Our plastering and screeding customers mix on site from loose sand and binder, then carry the mortar up by bucket.
We need one mobile electric machine that mixes mortar in batches and pumps it through a hose.

1. Volume is 300 machines a year. Works cost is to stay under 6,000 euros.
2. While pumping it delivers at least 30 l/min, at up to 25 bar. The hoses have 50 mm cam couplings, whose machine half has a G2 female thread.
3. A batch is at least 50 litres, and the next one mixes while the last is pumped. The edge that a shovel must clear is at most 1.45 m up.
4. At least 130 litres of mixed mortar can wait to be pumped. Barrow loads can also go straight in, at a height of 850 mm or less.
5. Site sand holds stones. None over 10 mm may reach the pump, and they must be cleared without stopping work.
6. In every working position, with the hose off, it stays within 2.9 m long, 1.6 m wide and 1.7 m high. It weighs at most 450 kg empty and rolls on its own wheels.
7. Supply is one 400 V, 32 A three-phase site lead. The machine stands in rain and is hosed down daily: IP44 at least.
8. No hand operation needs more than 200 N at each of two hands.
9. No finger may reach gears or the pump's inlet while they turn.
10. Mortar wears pumps quickly. Worn pump parts must be changed on site with hand tools.

We run a general fabrication and machining works with welding and painting. Around us are suppliers for forging, casting in sand and dies, pressing, spinning, plastic moulding, extrusion, gear cutting, heat treatment, plating, rubber and springs, and the usual trade catalogues.

# The design

The machine does two jobs at once, so I treat it as a mixer that empties into a pump's hopper. Fifty litres of mortar at 2 kg/l weigh 1 kN. I size for 61 litres, or 1.2 kN. For pressure I take 30 bar, so that 25 bar on the gauge isn't the limit of anything.

**Where the mixer can stand**

A paddle mixer over the hopper would need a shaft through a wet wall, with grit seals of its own. A tilting drum keeps its bearings and gears outside the mortar, so I choose the drum. With its spindle and lip it sweeps a circle of 400 mm radius about the tilt axis.

Behind the drive it would add at least 0.8 m to a machine that is already 2.76 m long, and break the 2.9 m limit. Wholly beside the hopper, whose sieve is 345 mm from the centre line, its axis would lie at 745 mm and its reach at 1,145 mm. With 540 mm to the opposite wheel nut that makes 1.69 m, also too wide. So the tilt axis goes just outside the hopper's far edge, at 435 mm, and the worst width is 1.38 m.

The height has a floor and two ceilings. The sweep must clear the sieve's rim at 720 mm, whose edge lies 90 mm inside the axis; that asks for 1,110 mm at least. The 1.7 m limit caps the axis at 1,300 mm, and the shovel's edge caps it at about the same. I take 1,140 mm. At the filling slot the lip is then 1.29 m up.

**Turning a drum that also tilts**

The drum runs on two 6008 bearings in a yoke below its floor. The pinion lies on the tilt axis and meshes with a crown ring round the waist, so it stays in mesh at every tilt. A 1,400 rpm motor gives 1,400 x 22/90 x 12/142 = 28.9 rpm. From 0.55 kW that leaves about 180 Nm before losses; 1.2 kN carried 100 mm off centre asks for 120 Nm.

A cut steel ring 766 mm across would be costly at 300 a year. I have it sand cast with its 142 teeth as cast, module 5, and allow 1.5 mm of backlash. The teeth are 11.8 mm thick at the root, so the rim behind them is 10 mm, to feed them as they freeze. The hardened pinion is hobbed.

The drum's shells are 2 mm DC01, spun, since press tools for such large shapes would not pay at this volume. An inner dome ties the spindle to the bowl's wall. Two blades are screwed in.

For tilting, a 540 mm loop handle gives each hand a 270 mm lever. I estimate 58 Nm with a full drum, so 58 / 0.27 / 2 = 107 N a hand, and about 145 N with friction and the gears' reaction. A spring holds the handle's lock in one of six slots of a disc on the front post. Rocking the handle 9 degrees frees it. With the pinion's 15 Nm on top, the nose takes up to 73 / 0.074 = 990 N at 74 mm radius.

**Hopper and sieve**

The trough is 3 mm sheet with sloping walls. Below the screen its section is 0.223 m² over 0.696 m, or 155 litres. The mass limit steers me to folded sheet, with plate only where forces enter: the 8 mm S355 rear wall carries axles and gearmotor. Full, and with some mortar on the sieve, the machine weighs 8.5 kN. If the wheels bore it all, and the one on the drum's side two thirds, that wheel would take 5.7 kN. At 54 mm from the wall that is 310 Nm, or 200 MPa in the 25 mm S355 axle. It is also more than the bought wheel's 500 kg, so the machine is rolled empty; when it stands full, its front foot and the mixer stand's leg, 0.6 m ahead of the axle, take about 2.3 kN. On the same split that leaves the wheel about 4.1 kN, within its 4.9 kN.

A fixed grating would clog, so a woven screen with 8 mm openings shakes on eight rubber mounts. The vibrator hangs under a chute at the outlet end, where stones are raked off. The chute's 10 mm sides run on under the screen to the tray's back as beams, so the thin tray isn't bent by the shaking.

**Pumping grit**

A piston pump needs valves, and a stone grain under a valve stops it. A progressive cavity pump has none, and the same shaft can stir the hopper, so one gearmotor does both jobs. With eccentricity 7, rotor 50 and stator pitch 130 mm, a turn moves 4 x 7 x 50 x 130 = 0.182 litres: 36 l/min at 200 rpm.

The 7.5 kW gearmotor gives 358 Nm. Pressure itself uses only 87 Nm at 30 bar; the rest is for rubber friction, starting and stirring. The 30 mm square feed bar sees 360,000 / (0.208 x 30³) = 64 MPa. Its heads are wear steel and fit loosely on flat tangs, so the rotor can orbit. The rotor is tempered 42CrMo4, milled, polished and chromed; only its tang is hardened, to keep the helix straight.

The stator is a bought wear part in a slit casing. A rolled clamp with five M10 bolts closes it as the rubber wears. I estimate 34 kN in the worst bolt at 30 bar, against a proof load of 48 kN. Two M20 tie rods pull the outlet flange onto the stator. Over the 97 mm seat, 30 bar pushes with 22 kN, or 45 MPa in each thread. Undoing two nuts and the gauge's plug frees the outlet end. Two lip seals with grease between them sit in a cartridge that comes out through the hopper, with the gearmotor left in place.

**Making and assembling it**

Sheet parts are laser cut, folded and MIG welded; frame and handle are bent tube. The mixer's drive housing is rotomoulded HDPE, because its deep shape at 300 a year doesn't justify an injection tool. Motors, wheels, bearings, screen, gauge and switchgear are bought.

The hopper, axles and frame are welded and coated first, then the rear foot, wheels and gearmotor go on. Stub and seals follow from inside the hopper, then feed shaft, suction flange, stator with rotor, tie rods and outlet flange. The sieve drops onto its mounts. The mixer stand is bolted on, the yoke hung, pinion and drum fitted, then motor, belt and housing. Cabinet, cables and cover come last.

**Check against the brief**

- Flow: 36 l/min without slip, so 6 l/min is left for it. To be tested at 25 bar. The drum supplies at most 20 l/min on three-minute batches, so long pumping runs draw on the hopper.
- Pressure: the calculated parts bear 30 bar; to be proof tested. The gearbox maker must confirm about 10 kN of thrust.
- Hose connection: met, G2 male.
- Batch: 61 litres estimated, to be tested. Mixing while pumping: met, as drum and pump have a motor each. Shovel edge: met, 1.29 m against 1.45 m, though the shovel must reach 0.41 m in over the sieve.
- Waiting mortar: met, 155 litres against 130. Barrow height: met, 758 mm over the sieve's ring nuts against 850 mm.
- Stones: met, 8 mm openings against 10 mm, and a chute.
- Size: met, 2.76 x 1.38 x 1.54 m at the worst tilts, against 2.9 x 1.6 x 1.7 m.
- Mass: 408 kg summed from the parts, with 42 kg left to the limit for the changes below. Not shown until their mass is added to the sum; to be weighed.
- Supply: met, about 19 A of the 32 A on the fullest phase. IP44: sockets, inlet, mixer motor, its switch and the gauge's contact are rated for it, and the cabinet has a sealing lip. Gearmotor, vibrator, sieve switch and panel controls must be ordered to it; to be tested. IP44 stops splashes, not a hose's jet, so the daily hosing stays open: all these parts but the IP55 mixer motor need a jet-proof type or a shield, and the cabinet a test with a jet.
- Hand force: about 145 N a hand to tilt the drum, to be tested. To roll the machine, its front must be raised: I estimate 414 Nm about the axle. A rear frame that ends 1.02 m behind it would ask for 414 / 1.02 / 2 = 203 N a hand, and just miss 200 N. So the frame reaches 200 mm further back. With its foot it also takes some 40 Nm away, which leaves 374 / 1.22 / 2 = 153 N, to be tested. The push that rolls it over site ground must still be measured. The sieve's lift is still to be weighed.
- Fingers: the screen covers the inlet, and a switch stops the pump when the sieve is lifted. The gear guard's gap is 7 mm, but the loaded drum sags about 4 mm, which opens one side to about 11 mm. So the need is missed at the gears. The ring guard needs a rim that rises outside the drum's gear guard, and a skirt down the drum's wall, so that no finger reaches the teeth; their size must be worked out for the sagged drum. With a 7 mm gap the rim would stand 400 mm from the drum's axis, just where the yoke's eyes begin, so a way past them must be found too. To be tested with a finger probe.
- Site repair: met in layout, with bolts, nuts and one circlip.
- Cost: not costed, so the 6,000 euros aren't shown; parts and works hours must be priced before release. The cast ring, spun shells, single pump motor and catalogue stator serve it.

Some weak spots remain, and the lifting must still be cured. In a blocked hose the stator's slip alone wouldn't keep the pressure down, as the motor has torque for far more than 30 bar. So the clamp is set for 30 l/min at 25 bar, and a contact in the gauge stops the pump at 27 bar. It breaks only the forward contactor's circuit, so the pump can still reverse to relieve the hose. The peak that is still reached against a shut outlet is to be tested, and the parts must bear it. Without its pump the machine would tip back: about 400 of the 414 Nm that hold the front down come from the pump, and the longer frame and its foot take some 40 Nm away. That foot slides in a sleeve on the frame, 0.99 m behind the axle. It is let down and bolted before the pump comes off, and drawn up for rolling. The rear wall's eyes are for lashing, not lifting, and must be marked so; the model has no such mark yet. A crane hook fits them too, but slings from there would press on the sieve and the drum. Safe lifting is therefore missed. The machine needs four lifting eyes of its own, placed so that the slings clear both, and proof tested; their places must be worked out from the centre of gravity. About 0.2 litres stay in the drum's neck at emptying and are rinsed out on the far side. The sieve stays tied to the machine by its cable and earth strap, so both need a plug or enough slack to lay it aside.

The ring guard's rim and skirt and the four lifting eyes are not in the model that follows yet. Both changes hold up its release, as they keep people from harm.

design.py (build123d, millimetres) builds the pieces and their assembly, and ends with product, the parts list, where each made piece names the folder of its shop programs. Its other words: bodies: what moves as one, the first standing still; joins: how the copies of a body hold; joints: a tree, each at 0 in the pose drawn; after: joints that move first; holds_by: the pair that keeps a setting, or hand, or load; stops: copies that meet at the end of a range; loops: pins that close a linkage; couples: gears, screws, belts and cables; springs: their two ends; cables: drawn only; order: each copy with the way it comes from, and how far; show: about six seconds of the product at work; along: threaded on before the wire is fixed; carries: the load of its use; yearly: how many are made in a year; spec: the ratings, loads, sizes and flows of such a product. Part 1 of 4:

FILE: design.py
"""Mortar screw pump with a vibrating sieve and a tilting drum mixer. The outlet points to -x."""
from functools import cache
from math import acos, asin, atan2, cos, degrees, pi, radians, sin, tan

from build123d import *


X, Y, Z = Vector(1, 0, 0), Vector(0, 1, 0), Vector(0, 0, 1)
SIDES = (-1, 1)
UP = (Align.CENTER, Align.CENTER, Align.MIN)
DOWN = (Align.CENTER, Align.CENTER, Align.MAX)
CLEAR = {4: 4.5, 6: 6.6, 8: 9, 10: 11, 12: 13.5, 20: 22}  # clearance holes
HEX = {4: (7, 2.8, 3.2), 6: (10, 4, 5.2), 8: (13, 5.3, 6.8), 10: (16, 6.4, 8.4), 12: (18, 7.5, 10.8), 20: (30, 12.5, 18)}  # across flats, head, nut
SPRING_WASHER = {8: (8.1, 14.8, 2), 12: (12.2, 21.1, 2.5), 16: (16.2, 27.4, 3.5), 20: (20.2, 33.6, 4)}  # bore, outside, height
BONDED_M8, BONDED_G2, SEALED_HOLE = (8.7, 14, 1), (60.58, 73.03, 3.38), 8.5  # bonded seals
PILOT, CROSS_HOLE, TUBE_WALL = 3.3, 10.2, 2  # for 4.2 tapping screws, for M10 cross bolts, of light tubes
G2, G2_CORE, G2_PITCH = 59.6, 56.7, 2.309  # ISO 228 G2: outlet, coupling and drain
G_HALF, G_HALF_PITCH = 20.96, 1.814  # ISO 228 G1/2: gauge

# Hopper
PUMP_Z = 230
TROUGH_T, FRONT_T, REAR_T = 3, 4, 8
FRONT_X, REAR_X = 120, 820  # front faces of the end walls
FLOOR_Z, KNEE_Z, RIM_Z, RIM_DROP = 127, 475, 687, 24
TROUGH = [(55, FLOOR_Z + TROUGH_T / 2), (135, 208), (268, 420), (295, RIM_Z - TROUGH_T / 2)]  # middle of the sheet
RIM_Y, LEAN_X, BELLY_R = 341, 47, 150
FOOT_W, INLET_D = 300, 190
DRAIN_X, DRAIN_Z, DRAIN_Y, DRAIN_L, DRAIN_SLOT = 220, 100, 50, 190, (30, 60)
DRAIN_FLAT = FLOOR_Z - DRAIN_Z
EARTH_AT = (-265, 620)  # a terminal for the site's earth lead, above the mortar
BRACE_X, BRACE_Z, BRACE_T = 490, 52, 6
WHEEL_X, WHEEL_D, WHEEL_W, WING_Y, AXLE_D, COLLAR = 710, 400, 84, 405, 25, 12
AXLE_END = COLLAR + WHEEL_W + 0.5
BACK_X = REAR_X + REAR_T

# Rear frame and drive cover
FRAME_D, FRAME_WALL, FRAME_R, FRAME_Y, FRAME_Z, FRAME_KNEE_X = 27, 2.5, 70, 345, 140, 1855
COVER_X, COVER_Z, COVER_SLOPE, COVER_L, COVER_T = 875, 668, 2, 1075, 1.5
COVER = Pos(COVER_X, 0, COVER_Z) * Rot(0, -COVER_SLOPE, 0)
LUG_REACH = 30  # from the rear screws to the middle of the frame's tube
COVER_SCREWS = [(x, s * 200) for x in (16, COVER_L - 45) for s in SIDES]
FRAME_TOP = (COVER * Pos(COVER_SCREWS[-1][0] + LUG_REACH, 0, -FRAME_D / 2)).position
STAY_X, STAY_Y, STAY_D, STAY_R = 1420, -250, 25, 45
FRAME_PATH = [(x, s * FRAME_Y, z) for s in SIDES for x, z in [(BACK_X, FRAME_Z), (FRAME_KNEE_X, FRAME_Z), (FRAME_TOP.X, FRAME_TOP.Z)][::-s]]

# Sieve
TRAY_L, TRAY_W, TRAY_Z, TRAY_T, TRAY_RIM, TRAY_DEPTH, TRAY_SKIRT = 870, 690, 720, 3, 45, 80, 26
TRAY_SLOPE, TRAY_RAMP, TRAY_LEDGE = 52, 170, 36  # run of the walls, of the ramp to the chute, and the screen's ledge
MOUNT_H, MOUNT_IN = 30, 26
SIDE_MOUNTS = [(x, s * (TRAY_W / 2 - MOUNT_IN)) for x in (120, TRAY_L - 120) for s in SIDES]
END_MOUNTS = [(x, s * 240) for x in (MOUNT_IN, TRAY_L - MOUNT_IN) for s in SIDES]
MOUNTS = SIDE_MOUNTS + END_MOUNTS
BUMPER_AT = (TRAY_L / 2, TRAY_W / 2 - MOUNT_IN)
SCREEN_L, SCREEN_W = TRAY_L - 2 * TRAY_RIM - TRAY_SLOPE - TRAY_RAMP - 10, TRAY_W - 2 * (TRAY_RIM + TRAY_SLOPE) - 10
SCREEN_X, SCREEN_Z, SCREEN_T = (TRAY_L + TRAY_RAMP - TRAY_SLOPE) / 2, TRAY_Z - TRAY_DEPTH, 2
MESH, MESH_PITCH, MESH_COUNT = 8, 11, (44, 38)
SCREEN_SCREWS = [(x, s * (SCREEN_W / 2 - 16)) for x in (-220, 0, 220) for s in SIDES]
SCREEN_BARS, SCREEN_BAR = [13 * k * MESH_PITCH for k in (-1, 0, 1)], (5, 12)
CHUTE_X, CHUTE_W, CHUTE_Z, CHUTE_T, CHUTE_ROOT = -200, 260, 694, 10, 79
RUNNER_Y, RUNNER_H, GUSSET_X = (CHUTE_W - CHUTE_T) / 2, 35, 200  # the chute's sides run on under the screen
VIBRATOR_X, VIBRATOR_FOOT, VIBRATOR_BOLTS = -105, 14, [(a * 45, b * 35) for a in SIDES for b in SIDES]

# Pump: 4 x 7 x 50 x 130 is 0.18 l a turn, 36 l/min at 200 rpm
ECC, ROTOR_D, STATOR_PITCH, SQUEEZE = 7, 50, 130, 0.5
STATOR_L, STATOR_D = 4.5 * STATOR_PITCH, 102
CASING_T, CASING_SLIT, SEAT, SEAL_LIP, LIP_SQUEEZE = 3, 7, 12, 4, 1
SUCTION_T, NECK_L, NECK_D = 15, 55, 124
GASKET_T, GROOVE_D, GROOVE_W, GROOVE_DEPTH = 6, 206, 10, 4  # foam ring, squeezed by a third
SUCTION_X = FRONT_X - SUCTION_T
STATOR_X = SUCTION_X - NECK_L + SEAT + LIP_SQUEEZE - STATOR_L  # its outlet end
SUCTION_BOLTS = [(s * 167, 222) for s in SIDES]  # their bosses lie against the trough
SUCTION_OUTLINE = [(90, 113), (200, 195), (200, 260), (110, 415)]
BOSS_L, ROD_BOSS_D = 50, 36
ROD_Y, ROD_D, ROD_L, ROD_THREADS = 85, 20, 675, (32, 50)
OUTLET_BACK, OUTLET_L, OUTLET_D, OUTLET_BORE = 30, 122, 74, 46
G2_L, G2_THREAD = 28, 24.5  # a spigot and its thread; the seal lies on the plain rest
FLANGE_T, GRIP_D, GRIP_Z, GRIP_L = 10, 14, 362, 150
OUTLET_X = STATOR_X + LIP_SQUEEZE + SEAT  # mouth of the outlet neck
FLANGE_X = OUTLET_X - SEAT - OUTLET_BACK  # rear face of the pressure flange
BLOCK_AF, BLOCK_L, GAUGE_AT, GAUGE_UP = 75, 94, 72, 88
BLOCK_GAP, GAUGE_GAP = 6, 2.5  # both go in on thread sealant and are set upright, with a turn to spare
BLOCK_X = OUTLET_X - OUTLET_L + G2_L - BLOCK_GAP
CLAMP_X, CLAMP_L, CLAMP_T, CLAMP_GAP, CLAMP_BOLT_Z, CLAMP_PITCH = -488, 500, 3, 6, 67, 106
CLAMP_D, CLAMP_SLIT, CLAMP_BAR, HEEL_H = STATOR_D + 0.4 + 2 * CLAMP_T, 6, (12, 30), 6  # it springs wider with the bolts out
CLAMP_TOP = CLAMP_D / 2 * cos(asin(CLAMP_GAP / CLAMP_D)) + CLAMP_BAR[1]
RAIL_W = CLAMP_GAP + 2 * CLAMP_BAR[0]
CLAMP_BOLTS = [CLAMP_L / 2 + k * CLAMP_PITCH for k in range(-2, 3)]
FORK_L, FORK_T = 110, 8
TANG_T, TANG_L, TANG_HOLE, TANG_BORE, TANG_GAP, ROTOR_END = 22, 35, 16, 12, 0.5, 170
ROTOR_L, ROTOR_FADE = ROTOR_END - STATOR_X, 40
HEAD_D, HEAD_L, POCKET = 70, 60, (53.4, 24, 6.5)
BAR_W, BAR_L, FLIGHT_T, FLIGHT_R, FLIGHT_ANGLE, FLIGHT_PITCH, FLIGHTS = 30, 520, 6, 85, 25, 62, 8
FEED_L = BAR_L + 2 * (HEAD_L - TANG_L)  # from pocket floor to pocket floor
HEAD_HOLE = HEAD_L - TANG_L + TANG_GAP + TANG_HOLE
FEED_WAY = Vector(FEED_L + TANG_GAP + TANG_HOLE, -ECC, 0).normalized()  # its front end follows the rotor's orbit
STUB_X, STUB_D, STUB_SHANK, SHANK_L, STUB_KEY = ROTOR_END + FEED_L + 2 * TANG_GAP, 60, 40, 100, (12, 8, 56)
SEAL_GASKET_T, SEAL_GAP, SEAL_SCREWS = 2, 1.7, [(62 * cos(radians(a)), 62 * sin(radians(a))) for a in range(45, 360, 90)]
GEAR_FLANGE_D, GEAR_FLANGE_T, SPIGOT_D, GEAR_BOLTS = 250, 15, 180, [(a * 76, b * 76) for a in SIDES for b in SIDES]  # IEC flange FF215
MOTOR_FLANGE_T, REGISTER, REGISTER_D, SEAL_BORE, GEAR_OFFSET = 24, 5, SPIGOT_D + 0.15, 96, 175
GREASE_Z, GREASE_TAP, LEAK_NOTCH = 12, 12, (80, 12, 8)
GEAR_X = BACK_X + MOTOR_FLANGE_T
STUB_SHOULDER, STUB_TAP, END_WASHER = GEAR_X + GEAR_FLANGE_T - STUB_X, 28, SHANK_L + 12
STUB_FIT, TRACK = STUB_SHANK - 0.02, (TANG_L + 15, STUB_SHOULDER - 6)  # both are ground
SEALS_AT, SEAL_FLANGE_D, SEAL_FLANGE_T, SEAL_HOUSING_L = (-4, 25), 144, 9, 41
SEAL_GROOVE = (83.5, 33, 2.65)  # DIN 472: diameter, start, width

# Mixer stand
PIVOT_Y, PIVOT_Z, POST_X, POST_W, POST_WALL = 435, 1140, (-10, 980), 40, 3
BEAM_Z, BEAM_H, BEAM_T = 470, 170, 5
BEAM_Y = PIVOT_Y - POST_W / 2
BRACKET_X, BRACKET_T, BRACKET_BOLTS = (170, 700), 6, [(36, BEAM_Z + 32), (36, BEAM_Z + BEAM_H - 32)]
BRACKET_Z, STAND_EARTH = 395, (44, 608)  # the brackets' belly; the stand's earth terminal
GROMMET_AT, GROMMET_D = (320, 450), 20  # carries the vibrator's cable
GAUGE_CABLE = [(x, -310, 340) for x in (BACK_X + BRACKET_T / 2, FRONT_X - BRACKET_T / 2)]  # where lugs carry the gauge's cable
LEG_X, LEG_Y, LEG_PLATE_T, LEG_BOLTS, LEG_PIN_Z, LEG_L, SLEEVE_L = 68, 440, 6, (-42, 42), 335, 420, 150
LEG_D, LEG_WALL, SLEEVE_D = 40, 2.5, 45
SLEEVE_Z = BEAM_Z - LEG_PLATE_T - SLEEVE_L
LEG_HOLES = [LEG_PIN_Z - LEG_PLATE_T + 30 * k for k in range(3)]
REAR_LEG_X, REAR_LEG_W, REAR_LEG_L, REAR_LEG_UP = 1700, 35, 250, 114  # box tube, drawn up by this for rolling
REAR_SLEEVE_W, REAR_SLEEVE_L, REAR_PIN_Z = 40, 120, 200
REAR_LEG_Y, REAR_SLEEVE_Z = FRAME_Y - (FRAME_D + REAR_SLEEVE_W) / 2, FRAME_Z - FRAME_D / 2  # inside the frame's tube
REAR_LEG_HOLES = [REAR_PIN_Z - LEG_PLATE_T - REAR_LEG_UP * (1 - k / 3) for k in range(5)]  # the fourth is for level ground
EYE_D, EYE_FLAT = 70, 28
DISC_X, DISC_T, DISC_D = -56, 8, 200
LOCK_R, LOCK_NOSE, LOCK_ANGLE = 74, 14, 9  # the handle rocks by this angle to lift its nose out of the disc
LOCK_PLAY = 1.4  # takes up what welding moves
FRONT_BUSH, REAR_BUSH = (25, 28, 16.5, 35, 1.5), (45, 50, 30, 58, 2)  # ISO 3547: bore, outside, length, flange, its thickness
POST_L = PIVOT_Z - EYE_FLAT - BEAM_Z
FRONT_HEAD_L, REAR_HEAD_L = POST_X[0] + POST_W / 2 - DISC_X - DISC_T, POST_W + 4
LEAN = 65  # the drum's axis off the vertical
UPRIGHT, FILLING, MIXING, EMPTYING, RINSING = 0, 35, 50, 128, -140  # further slots of the lock

# Yoke, handle and drum; their z is the drum's axis and their origin lies on the tilt axis
DRUM_X, YOKE_X, YOKE_Z, YOKE_R = 492, 420, -315, 200
TILT = Pos(0, PIVOT_Y, PIVOT_Z) * Rot(LEAN, 0, 0)
DRUM = TILT * Pos(DRUM_X, 0, 0)
HUB_D, HUB_BORE, HUB_L, HUB_FLAT = 95, 60, 100, 42
SPINDLE_D, RACE_D, RACE_W, COLLAR_D = 40, 68, 15, 50  # bearings 6008
HUB_SEAT = RACE_D + 0.02  # H7: shoulders and the spindle's nut hold the rings
SHIM_T, SHIMS = 1, 2  # more or fewer set the gears' mesh and the yoke's end play
YOKE_PATH = [(YOKE_X, 0, -EYE_FLAT), (YOKE_X, 0, YOKE_Z), (HUB_FLAT, 0, YOKE_Z)]
EYE_X = DRUM_X - YOKE_X
HUB_TOP = YOKE_Z + HUB_L / 2
HANDLE_X, LOOP_L, LOOP_W, LOOP_R, LOOP_D, SPOKE_D = -122, 540, 500, 75, 25, 22
HANDLE_HUB, HANDLE_HUB_L = (50, 30, 2.5), 36  # box tube
HANDLE_FLAT, SHAFT_X, SHAFT_D = HANDLE_HUB[0] / 2, HANDLE_X - HANDLE_HUB_L / 2, FRONT_BUSH[0] - 0.4
HANDLE = TILT * Pos(HANDLE_X, 0, 0) * Rot(0, 90, 0)  # its z points to the disc and its x to the lock's nose
LOOP_PATH = [(0, s * LOOP_W / 2, z) for s in SIDES for z in (0, LOOP_L / 2)[::-s]]
ARM_T, TILT_SPACER = 8, (32, 3)
SPOKE_L = LOOP_L / 2 - HANDLE_FLAT - 8
SPRING_D, SPRING_WIRE, SPRING_L, SPRING_AT, SPRING_SEAT, FINGER_Z = 22, 2.5, 34, -55, 19, 30
DRUM_T, WAIST_Z, BOTTOM_Z, NECK_Z = 2, 40, -250, 302
BOWL = [(COLLAR_D / 2 + 0.2, BOTTOM_Z, 0), (245, BOTTOM_Z, 60), (340, -80, 150), (340, WAIST_Z, 0)]  # inside: r, z, corner radius
CONE = [(188, NECK_Z, 0), (198, NECK_Z, 6), (BOWL[-1][0], 120, 120), (BOWL[-1][0], WAIST_Z, 0)]
WAIST_R = BOWL[-1][0] + DRUM_T + 0.2
LIP = [(188, NECK_Z + 2 * DRUM_T, 0), (197, NECK_Z + 2 * DRUM_T, 5), (214, NECK_Z + 33, 0)]
KNUCKLE = Vector(BOWL[1][0], 0, BOTTOM_Z)
BOWL_WAY = (Vector(BOWL[2][0], 0, BOWL[2][1]) - KNUCKLE).normalized()
DOME_FOOT, BOWL_BOLT = KNUCKLE + BOWL_WAY * 62, KNUCKLE + BOWL_WAY * 104
DOME = [(15.2, -150, 0), (30, -150, 15), (DOME_FOOT.X, DOME_FOOT.Z, 0)]  # with the floor it makes a stiff box from spindle to wall
DOME_VENT = Vector(0, 120, BOTTOM_Z)
BASE_T, BASE_D = 6, 160
BASE_Z = BOTTOM_Z - DRUM_T - BASE_T
MODULE, PINION_TEETH, RING_TEETH, SHIFT, PINION_W = 5, 12, 142, 0.3, 16
RING_R, RING_Z = MODULE * RING_TEETH / 2, MODULE * (PINION_TEETH / 2 + SHIFT)  # the ring's pitch line
RING_W, RING_EDGE, BACKLASH = 20, RING_R + 28, 1.5  # the backlash takes the yoke's sag and the drum's run-out
RING_TIP, RING_ROOT, RING_T = RING_Z - 0.9 * MODULE, RING_Z + 1.5 * MODULE, 10  # the rim behind the teeth feeds them as they freeze
RING_BACK = RING_ROOT + RING_T
GUARD = [(WAIST_R, RING_BACK, 0), (391, RING_BACK, 8), (391, 14, 0)]
RING_STUDS = [Rot(0, 0, 45 * (k + 0.5)) * Pos(RING_EDGE - 8, 0, RING_BACK + DRUM_T) * Rot(180, 0, 0) for k in range(8)]
HOOP, HOOP_R, HOOP_Z, HOOP_GAP, HOOP_STAY_T = (35, 20, 2), 366.5, 0, 14, 5  # box tube, its middle and underside, degrees left open
BLADE_T, BLADE_FOOT, BLADE_TURN = 4, 18, 5  # blades
BLADE_LIFT = 0.55  # the flat feet bridge the wall's hollow
BLADE_PLACES = [Rot(0, 0, BLADE_TURN + a) for a in (0, 180)]
TRUNNION_X, TRUNNION_L = DRUM_X + YOKE_X - POST_W / 2, 98
TRUNNION_SHOULDER = POST_X[1] + POST_W / 2 - REAR_HEAD_L - REAR_BUSH[4] - 0.5 - SHIMS * SHIM_T - TRUNNION_X
PINION_SEAT, PINION_FIT, PINION_SLIP, PINION_GUARD_T = 35.02, 17.01, 16.98, 3  # bearings 6003-2RS, sealed and greased for life: only the first inner ring is tight
PINION_X, PINION_KEY = DRUM_X + RING_R - PINION_W / 2, (5, 5, 20)
CLIP_Z = TRUNNION_X + TRUNNION_L - PINION_X

# Mixer drive: 1400 rpm x 22 / 90 x 12 / 142 is 28.9 rpm
BELT_X, BELT_W, BELT_C, BELT_TEETH = 1018, 15, 150, (22, 90)  # HTD 5M, 600 long
PINION_L = BELT_X + 20 - PINION_X
BELT_R = [5 * teeth / 2 / pi - 0.57 for teeth in BELT_TEETH]  # over the pulleys' teeth
SET_SCREW_Z = -7
MOTOR_X, MOTOR_H, MOTOR_FOOT, MOTOR_FEET = 1046, 71, 7, [(x, s * 56) for x in (45, 135) for s in SIDES]  # IEC 71 B3
DRIVE = Pos(POST_X[1] - POST_W / 2, PIVOT_Y, PIVOT_Z)  # origin of the drive plate and the housing
PLATE_T, SHELF_T, SHELF_BOLTS = 3, 4, (-105, -190)
POST_SLEEVE = (14, 2.5)  # the shelf bolts clamp through these tubes
SHELF_Z = -BELT_C - MOTOR_H
SHELF_HOLES = [(MOTOR_X - DRIVE.position.X + x, y) for x, y in MOTOR_FEET]
CASE, MOTOR_BOX, HUMP = (85, 236, -285, 150), (335, 200, -242, 60), (265, 130, 0, 142)  # depth, width, bottom, top
HOUSING_T, HOUSING_DRAFT = 3.5, 1.5
PILLAR_L = CASE[0] - HOUSING_T
GLAND_AT = (0, 105, HUMP[0])
VENT_D, VENT_ROWS = 8, ((MOTOR_BOX, 11, range(-210, -170, 12)), (CASE, 10, (-266, -254)), (HUMP, 7, (68, 80)))
VENTS = [(12 * (k - (count - 1) / 2), y, box[0]) for box, count, ys in VENT_ROWS for y in ys for k in range(count)]
POST_NOTCH = POST_W + 4
HOUSING_SCREWS = [(s * 86, z) for z in (-260, 112) for s in SIDES]
SWITCH_Z, SWITCH_SCREWS = -75, [(a * 55, b * 75) for a in SIDES for b in SIDES]
HOUSING_HOLES = [*[((*p, CASE[0]), CLEAR[6]) for p in HOUSING_SCREWS], *[((x, SWITCH_Z + y, MOTOR_BOX[0]), CLEAR[4]) for x, y in SWITCH_SCREWS],
                 (GLAND_AT, 16.5), *[(p, VENT_D) for p in VENTS]]

# Control cabinet; its origin is its lower corner next to the hopper, on its back
CABINET_L, CABINET_D, CABINET_H, CABINET_T, CABINET_LIP, DOOR_D, DOOR_GAP = 470, 192, 320, 1.5, 30, 16, 1.6
LIP_BAR, LIP_IN, LIP_R, DOOR_GASKET = (12, 3), 17, 12, (12, 12)  # sealing lip; the gasket's inset and width
LIP_PATH = [(x, s * (CABINET_H / 2 - LIP_IN), 0) for s in SIDES for x in (0, CABINET_L / 2 - LIP_IN)[::-s]]
CABINET_AT = Vector(1070, -180, 325)
CABINET = Pos(CABINET_AT)
STARTER_AT, STARTER_BOLTS = (255, 155), [(a * 125, b * 65) for a in SIDES for b in SIDES]
CABINET_BOLTS = [(STARTER_AT[0] + x, STARTER_AT[1] + z) for x, z in STARTER_BOLTS]
CARRIER_T, CARRIER_DROP, DOOR_Y = 3, 3, -CABINET_D - DOOR_GAP - DOOR_D
STAY_PATH = [(0, 8, 0), (0, FRAME_Y + STAY_Y, 0), (0, FRAME_Y + STAY_Y, CABINET_AT.Z - CARRIER_DROP - CARRIER_T - FRAME_Z)]
HINGES = [Pos(CABINET_L + 6, DOOR_Y - 4, z) for z in (55, CABINET_H - 55)]
SOCKET_SCREWS = [(a * 30, b * 30) for a in SIDES for b in SIDES]
PANEL_THREAD = 22

LOCK_DEPTH = DOOR_D + DOOR_GAP + CABINET_T


def at(origin, way, x=None):
    """A place at origin whose z points along way."""
    return Location(Plane(Vector(origin), x_dir=x, z_dir=way))


def along_x(x, y=0, z=0):
    """A place whose z points along +x and whose x points down."""
    return at((x, y, z), X, -Z)


BLUE_SOCKET = at((0, -65, 258), -X, Z)
RED_SOCKETS = [at((x, -120, 0), -Z, X) for x in (70, 205)]
INLET = at((CABINET_L, -90, 95), X, Z)
SOCKETS = [BLUE_SOCKET, *RED_SOCKETS, INLET]
CONTROL_PLUG, SELECTOR = at((0, -122, 235), -X, Z), at((0, -160, 250), -X, Z)
BUTTONS = [at((0, y, 90), -X, Z) for y in (-115, -155)]
MAIN_SWITCH = at((CABINET_L, -90, 235), X, Z)
PANEL_UNITS = [CONTROL_PLUG, SELECTOR, *BUTTONS, MAIN_SWITCH]
DOOR_LOCK = at((52, DOOR_Y, CABINET_H / 2), -Y, X)
EARTH_STUD, DOOR_STUD = at((390, CARRIER_T, 42), Y), at((400, DOOR_Y, 60), Y)
BODY_SCREWS = [h * at((-6, 42, z), X) for h in HINGES for z in (-10, 10)]
DOOR_SCREWS = [h * at((-14, 4, z), -Y) for h in HINGES for z in (-10, 10)]
SIEVE_SWITCH = (TRAY_L - MOUNT_IN, -150)

# ---- Shapes that many pieces share

def folded(plane, t, radius, rows, mitre=0):
    """Sheet bent along the plane's normal. A row is a corner of its middle line: u, v, where the sheet starts and
    ends along the normal, and a bend radius of its own. With mitre, sloping legs stop short of their neighbours."""
    points = [Vector(*row[:2]) for row in rows]
    ways = [(b - a).normalized() for a, b in zip(points, points[1:])]
    turns = [0, *(atan2(a.cross(b).Z, a.dot(b)) for a, b in zip(ways, ways[1:])), 0]
    radii = [(row[4] if len(row) > 4 else radius) + t / 2 for row in rows]
    backs = [r * tan(abs(turn) / 2) for r, turn in zip(radii, turns)]
    spans = []
    with BuildPart() as sheet:
        for k, way in enumerate(ways):
            length, short = (points[k + 1] - points[k]).length, mitre * (0.05 + 0.75 * t * abs(way.Y))
            ends = (backs[k], length - backs[k + 1])
            spans.append([[rows[k][i] + (rows[k + 1][i] - rows[k][i]) * s / length + by for i, by in ((2, short), (3, -short))] for s in ends])
            (a0, a1), (b0, b1) = spans[-1]
            with BuildSketch(Plane(points[k], x_dir=way, z_dir=way.cross(Z))):
                Polygon((ends[0], a0), (ends[1], b0), (ends[1], b1), (ends[0], a1), align=None)
            extrude(amount=t / 2, both=True)
        for k in range(1, len(ways)):
            if abs(turns[k]) > 1e-6:
                start, end = max(spans[k - 1][1][0], spans[k][0][0]), min(spans[k - 1][1][1], spans[k][0][1])
                begin, way = points[k] - ways[k - 1] * backs[k], ways[k - 1]
                with BuildSketch(Plane(begin + Z * (start + end) / 2, x_dir=Z, z_dir=way)):
                    Rectangle(end - start, t)
                spin = Z * (1 if turns[k] > 0 else -1)
                revolve(axis=Axis(begin + spin.cross(way) * radii[k], spin), revolution_arc=degrees(abs(turns[k])))
    return plane.location * sheet.part


def turned(*points, edge=0.5):
    """A round piece about z from its outline (diameter, z), outside upward and inside downward; square edges are chamfered."""
    corners, outline = [Vector(d / 2, z) for d, z in points], []
    for before, here, after in zip(corners[-1:] + corners, corners, corners[1:] + corners[:1]):
        a, b = (here - before).normalized(), (after - here).normalized()
        outline += [here - a * edge, here + b * edge] if edge and here.X > 0 and a.cross(b).Z > 0.999 else [here]
    with BuildPart() as part:
        with BuildSketch(Plane.XZ):
            Polygon(*outline, align=None)
        revolve(axis=Axis.Z)
    return part.part


def rounded_line(rows):
    """A line through (u, v, corner radius)."""
    with BuildLine() as line:
        Polyline(*[row[:2] for row in rows])
        for u, v, radius in rows:
            if radius:
                fillet(line.vertices().sort_by_distance((u, v))[0], radius)
    return line.wire()


def spun(rows, side):
    """A drum shell from its inside line."""
    with BuildPart() as shell:
        with BuildSketch(Plane.XZ):
            with BuildLine():
                add(rounded_line(rows))
                offset(amount=DRUM_T, side=side)
            make_face()
        revolve(axis=Axis.Z)
    return shell.part


def tube_section(d, wall):
    with BuildSketch() as section:
        Circle(d / 2)
        Circle(d / 2 - wall, mode=Mode.SUBTRACT)
    return section.sketch


def box_section(width=POST_W, height=POST_W, wall=POST_WALL):
    with BuildSketch() as section:
        RectangleRounded(width, height, 2 * wall)
        RectangleRounded(width - 2 * wall, height - 2 * wall, wall, mode=Mode.SUBTRACT)
    return section.sketch


def slit_tube(d, t, slit, start, end):
    """Open by slit degrees, which end at +x."""
    with BuildPart() as tube:
        with BuildSketch(Plane.XZ), Locations(((d - t) / 2, (start + end) / 2)):
            Rectangle(t, end - start)
        revolve(axis=Axis.Z, revolution_arc=360 - slit)
    return tube.part


def upright_plate(t, *corners):
    """Its outline is given in x and z."""
    with BuildPart() as plate:
        with BuildSketch(Plane.XZ):
            Polygon(*corners, align=None)
        extrude(amount=t / 2, both=True)
    return plate.part


def bent(section, points, radius):
    """Tube bent through points."""
    a, b, c = map(Vector, points[:3])
    with BuildPart() as tube:
        with BuildLine() as path:
            FilletPolyline(*points, radius=radius)
        with BuildSketch(Plane(a, x_dir=(b - a).cross(c - b), z_dir=b - a)):
            add(section)
        sweep(path=path.wire())
    return tube.part


def both_sides(half):
    """An outline that is symmetric about u = 0."""
    return [*half, *[(-u, *rest) for u, *rest in reversed(half)]]


def holes(places, d, depth=20):
    """Through holes in a wall at these places."""
    with Locations(*places):
        Cylinder(d / 2, 2 * depth, mode=Mode.SUBTRACT)


def flat(at_x, start, end):
    """A flat on a round piece, at x."""
    with Locations((at_x + (20 if at_x > 0 else -20), 0, start)):
        Box(40, 120, end - start, align=UP, mode=Mode.SUBTRACT)


def key_place(d, key, z):
    """Where a DIN 6885 key lies in a shaft about z, on its +x side."""
    return at((d / 2 - key[1] * 0.6, 0, z), X, Z)


def keyseat(place, key):
    add(place * make_key(key), mode=Mode.SUBTRACT)


def keyed_bore(d, key, length):
    Cylinder(d / 2, length, align=UP, mode=Mode.SUBTRACT)
    Box(keyway_top(d, key), key[0], length, align=(Align.MIN, Align.CENTER, Align.MIN), mode=Mode.SUBTRACT)


def keyway_top(d, key):
    return d / 2 + key[1] * 0.4 + 0.3


# ---- Hopper and chassis

def trough_y(z):
    """Middle of the trough's upper wall at height z."""
    (y0, z0), (y1, z1) = TROUGH[2:]
    return y0 + (y1 - y0) * (z - z0) / (z1 - z0)


def make_trough():
    start, top = FRONT_X + FRONT_T, TROUGH[-1][1]
    half = [(*TROUGH[0], start, REAR_X), (*TROUGH[1], start, REAR_X), (*TROUGH[2], start, REAR_X, BELLY_R),
            (trough_y(KNEE_Z + 1), KNEE_Z + 1, start, REAR_X), (*TROUGH[3], LEAN_X + 2.2, REAR_X),
            (RIM_Y, top, 7.2, TRAY_L - 7), (RIM_Y, RIM_Z - RIM_DROP, 7.2, TRAY_L - 7)]
    with BuildPart() as trough:
        add(folded(Plane.YZ, TROUGH_T, 4, both_sides(half[::-1])))
        holes([(x, y, RIM_Z) for x, y in SIDE_MOUNTS], CLEAR[8], 5)
        with BuildSketch(Plane.XY.offset(FLOOR_Z)), Locations((DRAIN_X, 0)):
            SlotOverall(DRAIN_SLOT[1], DRAIN_SLOT[0], rotation=90)
        extrude(amount=TROUGH_T, mode=Mode.SUBTRACT)
    return trough.part


LEAN_WAY = Vector(LEAN_X - FRONT_X - FRONT_T / 2, 0, RIM_Z - FRONT_T / 2 - KNEE_Z).normalized()
EARTH_BOLT = at(Vector(FRONT_X + FRONT_T / 2, EARTH_AT[0], KNEE_Z) + LEAN_WAY * (EARTH_AT[1] - KNEE_Z) / LEAN_WAY.Z, LEAN_WAY.cross(Y)) * Pos(0, 0, FRONT_T / 2)
WALL_STUD, TRAY_STUD = Pos(0, -2 * EARTH_AT[0]) * EARTH_BOLT, at((0, 190, -16), -X, Y)  # the sieve's earth strap


def make_front_wall():
    x, top, knee = FRONT_X + FRONT_T / 2, RIM_Z - FRONT_T / 2, 281
    rows = [(x + 50, FRONT_T / 2, FOOT_W / 2), (x, FRONT_T / 2, FOOT_W / 2), (x, 130, FOOT_W / 2), (x, 190, 202), (x, 290, 202),
            (x, 410, 274), (x, KNEE_Z, knee), (LEAN_X, top, 296), (5, top, RIM_Y - 2), (5, RIM_Z - RIM_DROP, RIM_Y - 2)]
    with BuildPart() as wall:
        add(folded(Plane.XZ, FRONT_T, 5, [(u, v, -w, w) for u, v, w in rows]))
        holes([along_x(x, 0, PUMP_Z)], INLET_D)
        holes([along_x(x, y, z) for y, z in SUCTION_BOLTS], CLEAR[20])
        holes([(u, y, RIM_Z) for u, y in END_MOUNTS[:2]], CLEAR[8], 5)
        holes([EARTH_BOLT], CLEAR[10], 6)
        holes([WALL_STUD], CLEAR[6], 6)
    return wall.part


def make_rear_wall():
    x, y, low, high = REAR_X + REAR_T / 2, WING_Y - REAR_T / 2, 45, 290
    ears = [(290, high - 10), (290, 405), (350, 405), (350, RIM_Z - RIM_DROP - 3), (297, RIM_Z - RIM_DROP - 3), (297, RIM_Z)]
    with BuildPart() as wall:
        wing = [(y, WHEEL_X - 45, WHEEL_D / 2 - 45, WHEEL_D / 2 + 45), (y, REAR_X - 30, low, high), (y, x, low, high)]
        add(folded(Plane.XY, REAR_T, 12, [(v, u, a, b) for u, v, a, b in both_sides(wing)]))
        with BuildSketch(Plane.YZ.offset(REAR_X)) as outline:
            Polygon(*both_sides(ears), align=None)
            fillet([v for v in outline.vertices() if abs(v.X) > 340 and v.Y < 500], 45)
        extrude(amount=REAR_T)
        holes([along_x(x, 0, PUMP_Z)], SEAL_BORE + 2)
        holes([along_x(x, u, PUMP_Z + v) for u, v in SEAL_SCREWS], CLEAR[8])
        holes([along_x(x, s * 318, 570) for s in SIDES], 36)  # lashing eyes
        holes([at((WHEEL_X, s * y, WHEEL_D / 2), Y) for s in SIDES], AXLE_D + 0.4)
    return wall.part


def make_rear_rim():
    x, top = TRAY_L - 4.5, RIM_Z - TROUGH_T / 2
    ledge = [(COVER * Pos(u, 0, -TROUGH_T / 2)).position for u in (x - COVER_X, 34)]
    with BuildPart() as rim:
        rows = [(BACK_X, top, 302), (x, top, RIM_Y - 2), (x, ledge[0].Z, RIM_Y - 2), (ledge[1].X, ledge[1].Z, RIM_Y - 2)]
        add(folded(Plane.XZ, TROUGH_T, 3, [(u, v, -w, w) for u, v, w in rows]))
        holes([(u, y, RIM_Z) for u, y in END_MOUNTS[2:]], CLEAR[8], 5)
        holes([(*SIEVE_SWITCH, RIM_Z)], 12.5, 5)
        holes([COVER * Pos(u, y) for u, y in COVER_SCREWS[:2]], CLEAR[6], 5)
    return rim.part


def make_brace():
    rows = [(FRONT_X + FRONT_T, BRACE_Z), (BRACE_X, BRACE_Z), (BRACE_X, FLOOR_Z)]
    with BuildPart() as brace:
        add(folded(Plane.XZ, BRACE_T, 10, [(u, v, -25, 25) for u, v in rows]))
    return brace.part


def make_drain_pipe():
    with BuildPart() as pipe:
        add(turned((0, 0), (70, 0), (70, 2 * DRAIN_Y), (G2, 2 * DRAIN_Y), (G2, DRAIN_L - 2), (G2 - 4, DRAIN_L), (44, DRAIN_L), (44, 15), (0, 15)))
        flat(DRAIN_FLAT, 0, 2 * DRAIN_Y + 15)
        with BuildSketch(Plane((0, 0, DRAIN_Y), x_dir=Z, z_dir=X)):
            SlotOverall(DRAIN_SLOT[1], DRAIN_SLOT[0])
        extrude(amount=DRAIN_FLAT, mode=Mode.SUBTRACT)
    return pipe.part


def make_stub_axle():
    seat = AXLE_D - 0.1
    return turned((0, -REAR_T - 4), (AXLE_D, -REAR_T - 4), (AXLE_D, 0), (40, 0), (40, COLLAR - 0.5), (seat, COLLAR - 0.5), (seat, AXLE_END),
                  (16, AXLE_END), (16, AXLE_END + 22.5), (13, AXLE_END + 24), (0, AXLE_END + 24))


def make_rod_boss():
    return turned((ROD_D, 0), (ROD_BOSS_D, 0), (ROD_BOSS_D, BOSS_L), (ROD_D, BOSS_L))


NIPPLE_AT = at((-GEAR_FLANGE_D / 2, 0, GREASE_Z), -X)


def motor_flange_blank():
    top, floor = MOTOR_FLANGE_T, MOTOR_FLANGE_T - REGISTER
    return turned((SEAL_BORE + 2, 0), (GEAR_FLANGE_D, 0), (GEAR_FLANGE_D, top), (REGISTER_D, top), (REGISTER_D, floor), (SEAL_BORE, floor),
                  (SEAL_BORE, 3), (SEAL_BORE + 2, 1), edge=0)


def make_motor_flange():
    """Its register centres the gearmotor, and its bore the seals. What passes the seals runs out by the notch."""
    with BuildPart() as flange:
        add(motor_flange_blank())
        holes(GEAR_BOLTS, 12, MOTOR_FLANGE_T)
        holes(SEAL_SCREWS, 8, MOTOR_FLANGE_T)
        holes([NIPPLE_AT], 9, GEAR_FLANGE_D / 2)
        holes([NIPPLE_AT], 10, GREASE_TAP)
        with BuildSketch(Plane.XY.offset(MOTOR_FLANGE_T)), Locations((SPIGOT_D / 2 + 10, 0)):
            SlotOverall(*LEAK_NOTCH[:2])
        extrude(amount=-LEAK_NOTCH[2], mode=Mode.SUBTRACT)
    return flange.part


def make_frame():
    return bent(tube_section(FRAME_D, FRAME_WALL), FRAME_PATH, FRAME_R)


def make_cover_lug():
    with BuildPart() as lug:
        with Locations((LUG_REACH - 8.6, 0)):
            Box(34, 40, TROUGH_T, align=(Align.MAX, Align.CENTER, Align.MAX))
        Hole(CLEAR[6] / 2)
    return lug.part


def make_stay():
    with BuildPart() as stay:
        add(bent(tube_section(STAY_D, TUBE_WALL), STAY_PATH, STAY_R))
        holes([along_x(0)], FRAME_D)  # saddle on the frame
    return stay.part


def make_drive_cover():
    y = TRAY_W / 2 - COVER_T / 2
    with BuildPart() as cover:
        add(folded(Plane.YZ, COVER_T, 3, both_sides([(y, -22, 0, COVER_L - 55), (y, COVER_T / 2, 0, COVER_L - 55)])))
        with BuildSketch():
            Polygon(*[(x, u) for u, x in both_sides([(y - 8, COVER_L - 55), (y - 60, COVER_L)])], align=None)
        extrude(amount=COVER_T, dir=Z)
        holes(COVER_SCREWS, CLEAR[6])
    return cover.part


# ---- Sieve

def tray_rows(run, start_run, end_run, length):
    """Ledge, wall, rim and skirt of a tray wall with mitred ends; u runs inward from the tray's edge."""
    top, edge = -TRAY_T / 2, TRAY_T / 2
    inset = lambda r: (TRAY_RIM + r + TRAY_LEDGE, TRAY_RIM + r, TRAY_RIM, edge, edge)
    heights = (top - TRAY_DEPTH, top - TRAY_DEPTH, top, top, -TRAY_SKIRT)
    return [(u, v, a, length - b) for u, v, a, b in zip(inset(run), heights, inset(start_run), inset(end_run))]


def tray_side(side):
    rows = [(side * (TRAY_W / 2 - u), *rest) for u, *rest in tray_rows(TRAY_SLOPE, TRAY_RAMP, TRAY_SLOPE, TRAY_L)]
    with BuildPart() as wall:
        add(folded(Plane.YZ, TRAY_T, 3, rows, mitre=1))
        holes([p for p in (*SIDE_MOUNTS, BUMPER_AT) if p[1] * side > 0], CLEAR[8], 5)
        holes([(SCREEN_X + x, y, -TRAY_DEPTH) for x, y in SCREEN_SCREWS if y * side > 0], CLEAR[6], 5)
    return wall.part


def make_tray_near_side():
    return tray_side(-1)


def make_tray_far_side():
    return tray_side(1)


def make_tray_back():
    rows = [(TRAY_L - u, v, a - TRAY_W / 2, b - TRAY_W / 2) for u, v, a, b in tray_rows(TRAY_SLOPE, TRAY_SLOPE, TRAY_SLOPE, TRAY_W)]
    with BuildPart() as wall:
        add(folded(Plane.XZ, TRAY_T, 3, rows, mitre=1))
        holes(END_MOUNTS[2:], CLEAR[8], 5)
    return wall.part


def make_tray_front():
    rows = [(u, v, a - TRAY_W / 2, b - TRAY_W / 2) for u, v, a, b in tray_rows(TRAY_RAMP, TRAY_SLOPE, TRAY_SLOPE, TRAY_W)]
    down = Vector(TRAY_RAMP, 0, -TRAY_DEPTH).normalized()
    with BuildPart() as wall:
        add(folded(Plane.XZ, TRAY_T, 3, rows, mitre=1))
        holes(END_MOUNTS[:2], CLEAR[8], 5)
        holes([TRAY_STUD], CLEAR[6], 5)
        sill, slot_end = (Vector(TRAY_RIM, 0, -TRAY_T / 2) + down * (x + 0.7 - TRAY_RIM) / down.X for x in (CHUTE_ROOT, GUSSET_X))
        with Locations(at(sill, down, Y)):  # opening for the chute
            Box(CHUTE_W + 0.4, 200, 200, align=DOWN, mode=Mode.SUBTRACT)
        with Locations(*[at(slot_end + Y * s * RUNNER_Y, down, Y) for s in SIDES]):  # slots for its sides
            Box(CHUTE_T + 0.4, 20, 150, align=DOWN, mode=Mode.SUBTRACT)
    return wall.part


def chute_blank():
    with BuildPart() as blank, Locations((CHUTE_X, 0)):
        Box(CHUTE_ROOT - CHUTE_X, CHUTE_W - 2 * CHUTE_T, CHUTE_T, align=(Align.MIN, Align.CENTER, Align.MIN))
    return blank.part


def make_chute():
    """Carries the vibrator. Stones that stay on the screen are raked up the ramp and off it."""
    with BuildPart() as chute:
        add(chute_blank())
        holes([(VIBRATOR_X + x, u) for x, u in VIBRATOR_BOLTS], CLEAR[8])
    return chute.part


def make_chute_side():
    """One beam from the vibrator to the tray's back, so that no thin sheet is bent by the shaking."""
    top, foot, end = TRAY_Z - CHUTE_Z, TRAY_RIM + TRAY_RAMP, TRAY_L - TRAY_RIM - TRAY_SLOPE - 5
    ledge = top - TRAY_DEPTH - TRAY_T
    ramp = ledge + (foot - GUSSET_X) * TRAY_DEPTH / TRAY_RAMP - 0.2
    below = [(CHUTE_X, 0), (58, 0), (75, -28), (foot, ledge - RUNNER_H), (end - 200, ledge - RUNNER_H), (end, ledge - 15)]
    above = [(end, ledge), (foot - 0.5, ledge), (GUSSET_X, ramp), (GUSSET_X, ramp + 6), (60, top + 10), (-20, top + 10), (CHUTE_X + 12, top)]
    with BuildPart() as side:
        with BuildSketch(Plane.XZ) as outline:
            Polygon(*below, *above, align=None)
            for corner in (below[1], above[4]):
                fillet(outline.vertices().sort_by_distance(corner)[0], 15)
            with Locations(*[(SCREEN_X + x, ledge + TRAY_T) for x in SCREEN_BARS]):
                Rectangle(SCREEN_BAR[0] + 0.4, 2 * SCREEN_BAR[1], mode=Mode.SUBTRACT)
        extrude(amount=CHUTE_T / 2, both=True)
    return side.part


def make_screen_bar():
    with BuildPart() as bar:
        Box(*SCREEN_BAR, TRAY_W - 2 * (TRAY_RIM + TRAY_SLOPE + TRAY_LEDGE))
    return bar.part


def make_screen():
    square = Wire.make_rect(MESH, MESH)
    openings = [p * square for p in GridLocations(MESH_PITCH, MESH_PITCH, *MESH_COUNT).locations]
    screws = [Pos(p) * Wire.make_circle(CLEAR[6] / 2) for p in SCREEN_SCREWS]
    return Solid.extrude(Face(Wire.make_rect(SCREEN_L, SCREEN_W), openings + screws), Z * SCREEN_T)


# ---- Pump

def suction_blank():
    with BuildPart() as plate:
        with BuildSketch() as outline:
            Polygon(*both_sides([(y, z - PUMP_Z) for y, z in SUCTION_OUTLINE]), align=None)
            fillet(outline.vertices(), 20)
        extrude(amount=SUCTION_T)
        holes([(0, 0)], 100)
    return plate.part


def make_suction_plate():
    with BuildPart() as plate:
        add(suction_blank())
        holes([(y, z - PUMP_Z) for y, z in SUCTION_BOLTS], CLEAR[20])
        with BuildSketch(Plane.XY.offset(SUCTION_T)):
            add(tube_section(GROOVE_D + GROOVE_W, GROOVE_W))
        extrude(amount=-GROOVE_DEPTH, mode=Mode.SUBTRACT)
    return plate.part


def make_suction_gasket():
    with BuildPart() as gasket:
        extrude(tube_section(GROOVE_D + GROOVE_W - 1, GROOVE_W - 1), GASKET_T)
    return gasket.part


def stator_seat():
    """The floor squeezes the lining's lip until the casing stands on the step."""
    step = SEAT + LIP_SQUEEZE - SEAL_LIP
    return [(82, SEAT), (STATOR_D - 5, SEAT), (STATOR_D - 5, step), (STATOR_D + 0.5, step), (STATOR_D + 0.5, 0)]


def make_inlet_neck():
    return turned((NECK_D, 0), (NECK_D, NECK_L), (100, NECK_L), (82, SEAT + 10), *stator_seat())


def make_stop_fork():
    """Straddles the clamp's rails and takes the stator's torque."""
    with BuildPart() as fork:
        with BuildSketch():
            with Locations((-FORK_L / 2, 0)):
                Rectangle(FORK_L, RAIL_W + 50)
            with Locations((-FORK_L, 0)):
                RectangleRounded(48, RAIL_W + 1.5, 2, mode=Mode.SUBTRACT)
        extrude(amount=FORK_T)
    return fork.part

def make_outlet_neck():
    back, end = SEAT + OUTLET_BACK, OUTLET_L
    return turned((NECK_D, 0), (NECK_D, back), (OUTLET_D, back), (OUTLET_D, end - G2_L), (G2, end - G2_L), (G2, end - 2), (G2 - 4, end),
                  (OUTLET_BORE, end), (OUTLET_BORE, back + 6), (82, SEAT + 4), *stator_seat())


def make_pressure_flange():
    x, horn = -FLANGE_T / 2, GRIP_Z - GRIP_D / 2 - PUMP_Z
    rows = [(x + 52, -95, 66), (x, -95, 66), (x, -60, 70), (x, -25, 112), (x, 25, 112), (x, 90, GRIP_L / 2), (x, horn, GRIP_L / 2)]
    with BuildPart() as flange:
        add(folded(Plane.XZ, FLANGE_T, 15, [(u, v, -w, w) for u, v, w in rows]))
        with BuildSketch(Plane.YZ), Locations((0, horn)):  # room for the hand
            RectangleRounded(GRIP_L - 28, 72, 6)
        extrude(amount=-FLANGE_T, mode=Mode.SUBTRACT)
        holes([along_x(x)], OUTLET_D + 0.5, FLANGE_T)
        holes([along_x(x, s * ROD_Y) for s in SIDES], CLEAR[20], FLANGE_T)
    return flange.part


def make_grip():
    with BuildPart() as grip:
        Cylinder(GRIP_D / 2, GRIP_L)
    return grip.part


def make_tie_rod():
    return turned((0, 0), (ROD_D, 0), (ROD_D, ROD_L), (0, ROD_L), edge=1)

def make_gauge_block():
    end = BLOCK_L + G2_L
    with BuildPart() as block:
        with BuildSketch():
            RegularPolygon(BLOCK_AF / 2, 6, major_radius=False)
        extrude(amount=end)
        add(turned((G2, 0), (100, 0), (100, BLOCK_L), (G2, BLOCK_L), (G2, end - 2), (G2 - 4, end), (OUTLET_BORE, end),
                   (OUTLET_BORE, G2_L + 7), (G2_CORE, G2_L + 7), (G2_CORE, G2_L + 1), (G2, G2_L + 1)), mode=Mode.INTERSECT)
        with Locations(at((0, 0, GAUGE_AT), Y)):
            Cylinder(G_HALF / 2, BLOCK_AF, align=UP, mode=Mode.SUBTRACT)
    return block.part


def twisted(section, pitch, length):
    return Solid.extrude_linear_with_rotation(section, (0, 0, 0), (0, 0, length), 360 * length / pitch)


@cache
def stator_bore():
    """A slot that turns once in a pitch: a two-start thread."""
    width = ROTOR_D - 2 * SQUEEZE
    with BuildSketch() as slot:
        SlotCenterToCenter(4 * ECC, width)
    half = twisted(slot.face(), STATOR_PITCH, STATOR_PITCH / 2)
    return [Pos(0, 0, k * STATOR_PITCH / 2) * half for k in range(round(2 * STATOR_L / STATOR_PITCH))]


def make_stator_casing():
    """Slit along its underside, so that the clamp can close it."""
    return slit_tube(STATOR_D, CASING_T, CASING_SLIT, SEAL_LIP, STATOR_L - SEAL_LIP)


def make_stator_lining():
    """One body of rubber, vulcanised into the casing. Its ends stand proud and seal on the necks."""
    with BuildPart() as lining:
        Cylinder(STATOR_D / 2 - CASING_T, STATOR_L, align=UP)
        add(stator_bore(), mode=Mode.SUBTRACT)
    return lining.part


def rotor_centre(z):
    """Middle of the rotor's round section; behind the stator it runs in to the rotor's axis."""
    e = ECC * (1 + cos(pi * min(max(z - STATOR_L, 0) / ROTOR_FADE, 1))) / 2
    return Vector(e * cos(4 * pi * z / STATOR_PITCH), e * sin(4 * pi * z / STATOR_PITCH), z)


def tang(start):
    for s in SIDES:
        flat(s * TANG_T / 2, start, start + TANG_L)


def make_rotor():
    pitch, shank = STATOR_PITCH / 2, STATOR_L + ROTOR_FADE
    section = lambda z: Wire.make_circle(ROTOR_D / 2, Plane(rotor_centre(z)))
    with BuildPart() as rotor:
        with Locations(*[(0, 0, k * pitch) for k in range(round(STATOR_L / pitch))]):
            add(twisted(Face(section(0)), pitch, pitch))
        add(Solid.make_loft([section(STATOR_L + z) for z in range(0, ROTOR_FADE + 1, 2)]))
        with Locations((0, 0, shank)):
            Cylinder(ROTOR_D / 2, ROTOR_L - shank, align=UP)
        tang(ROTOR_L - TANG_L)
        holes([at((0, 0, ROTOR_L - TANG_HOLE), X)], TANG_BORE)  # wide, so that the bolt takes neither torque nor thrust
    return rotor.part


def make_clamp():
    return slit_tube(CLAMP_D, CLAMP_T, CLAMP_SLIT, 0, CLAMP_L)


def make_clamp_bar():
    with BuildPart() as bar:
        with Locations((0, CLAMP_TOP - CLAMP_BAR[1] / 2)):
            Box(*CLAMP_BAR, CLAMP_L, align=UP)
        holes([at((0, CLAMP_BOLT_Z, z), X) for z in CLAMP_BOLTS], CLEAR[10])
    return bar.part


def make_clamp_heel():
    """Welded to one bar; the other pivots on it as the bolts close the shell."""
    with BuildPart() as heel:
        Box(CLAMP_GAP, HEEL_H, CLAMP_L, align=UP)
    return heel.part


def make_feed_bar():
    with BuildPart() as bar:
        Box(BAR_W, BAR_W, BAR_L, align=UP)
    return bar.part


def make_feed_head():
    with BuildPart() as head:
        add(turned((0, 0), (HEAD_D, 0), (HEAD_D, HEAD_L), (0, HEAD_L), edge=2))
        with BuildSketch(Plane.XY.offset(HEAD_L)):
            RectangleRounded(*POCKET, rotation=90)
        extrude(amount=-TANG_L, mode=Mode.SUBTRACT)
        holes([at((0, 0, HEAD_HOLE), X)], CROSS_HOLE, HEAD_D)
    return head.part


def make_flight():
    with BuildPart() as flight:
        with BuildSketch():
            with BuildLine():
                Polyline((60, 56), (BAR_W / 2, 13), (BAR_W / 2, -13), (60, -56))
                ThreePointArc((60, -56), (FLIGHT_R, 0), (60, 56))
            make_face()
        extrude(amount=FLIGHT_T / 2, both=True)
    return flight.part


STUB_KEY_AT = key_place(STUB_SHANK, STUB_KEY, STUB_SHOULDER + SHANK_L / 2)


def stub_blank(stock=0):
    shank, track, end = STUB_FIT + stock, STUB_D + stock, STUB_SHOULDER + SHANK_L
    return turned((0, 0), (ROTOR_D, 0), (ROTOR_D, TRACK[0] - 5), (track, TRACK[0]), (track, TRACK[1]), (STUB_D - 4, STUB_SHOULDER),
                  (shank, STUB_SHOULDER), (shank, end), (12, end), (12, end - STUB_TAP), (10.2, end - STUB_TAP), (10.2, end - STUB_TAP - 5), (0, end - STUB_TAP - 8))


def make_drive_stub():
    with BuildPart() as stub:
        add(stub_blank())
        tang(0)
        holes([at((0, 0, TANG_HOLE), X)], TANG_BORE)  # its bolt holds the rotor back in reverse
        keyseat(STUB_KEY_AT, STUB_KEY)
    return stub.part


GREASE_HOLES = [Rot(0, 0, a) * at((SEAL_BORE / 2, 0, SEAL_GAP + REAR_T + GREASE_Z), X) for a in range(0, 360, 90)]


def seal_housing_blank():
    barrel, front = SEAL_BORE - 0.06, -SEAL_FLANGE_T
    return turned((62, front), (SEAL_FLANGE_D, front), (SEAL_FLANGE_D, 0), (barrel, 0), (barrel, SEAL_HOUSING_L), (80, SEAL_HOUSING_L),
                  (80, SEALS_AT[0]), (62, SEALS_AT[0]))


def make_seal_housing():
    """It comes out through the hopper. Both lips face that way: grease fills the room between them, and purges past the front one."""
    with BuildPart() as housing:
        add(seal_housing_blank())
        with Locations((0, 0, SEAL_GROOVE[1])):
            Cylinder(SEAL_GROOVE[0] / 2, SEAL_GROOVE[2], align=UP, mode=Mode.SUBTRACT)
        holes(SEAL_SCREWS, SEALED_HOLE)
        holes(GREASE_HOLES, 5, 12)
    return housing.part


def make_seal_gasket():
    with BuildPart() as gasket:
        extrude(tube_section(SEAL_FLANGE_D, (SEAL_FLANGE_D - SEAL_BORE - 1) / 2), SEAL_GASKET_T)
        holes(SEAL_SCREWS, CLEAR[8])
    return gasket.part


# ---- Mixer stand


def make_front_post():
    with BuildPart() as post:
        extrude(box_section(), POST_L)
    return post.part


def make_rear_post():
    with BuildPart() as post:
        extrude(box_section(), POST_L)
        holes([along_x(POST_W / 2, 0, PIVOT_Z - BEAM_Z + z) for z in SHELF_BOLTS], CLEAR[8])
        holes([along_x(-POST_W / 2, 0, PIVOT_Z - BEAM_Z + z) for z in SHELF_BOLTS], POST_SLEEVE[0] + 0.5)
    return post.part


def make_post_sleeve():
    with BuildPart() as sleeve:
        extrude(tube_section(*POST_SLEEVE), POST_W - POST_WALL)
    return sleeve.part


def make_beam():
    start, end, t = POST_X[0] + POST_W / 2, POST_X[1] - POST_W / 2, BEAM_T / 2
    with BuildPart() as beam:
        add(folded(Plane.YZ, BEAM_T, 7, [(u, v, start, end) for u, v in ((POST_W, t), (t, t), (t, BEAM_H - t), (POST_W, BEAM_H - t))]))
        holes([at((x + u, 0, z - BEAM_Z), Y) for x in BRACKET_X for u, z in BRACKET_BOLTS], CLEAR[12])
        holes([(LEG_X + x, LEG_Y - BEAM_Y, 0) for x in LEG_BOLTS], CLEAR[8])
        holes([at((STAND_EARTH[0], 0, STAND_EARTH[1] - BEAM_Z), Y)], CLEAR[10])
    return beam.part
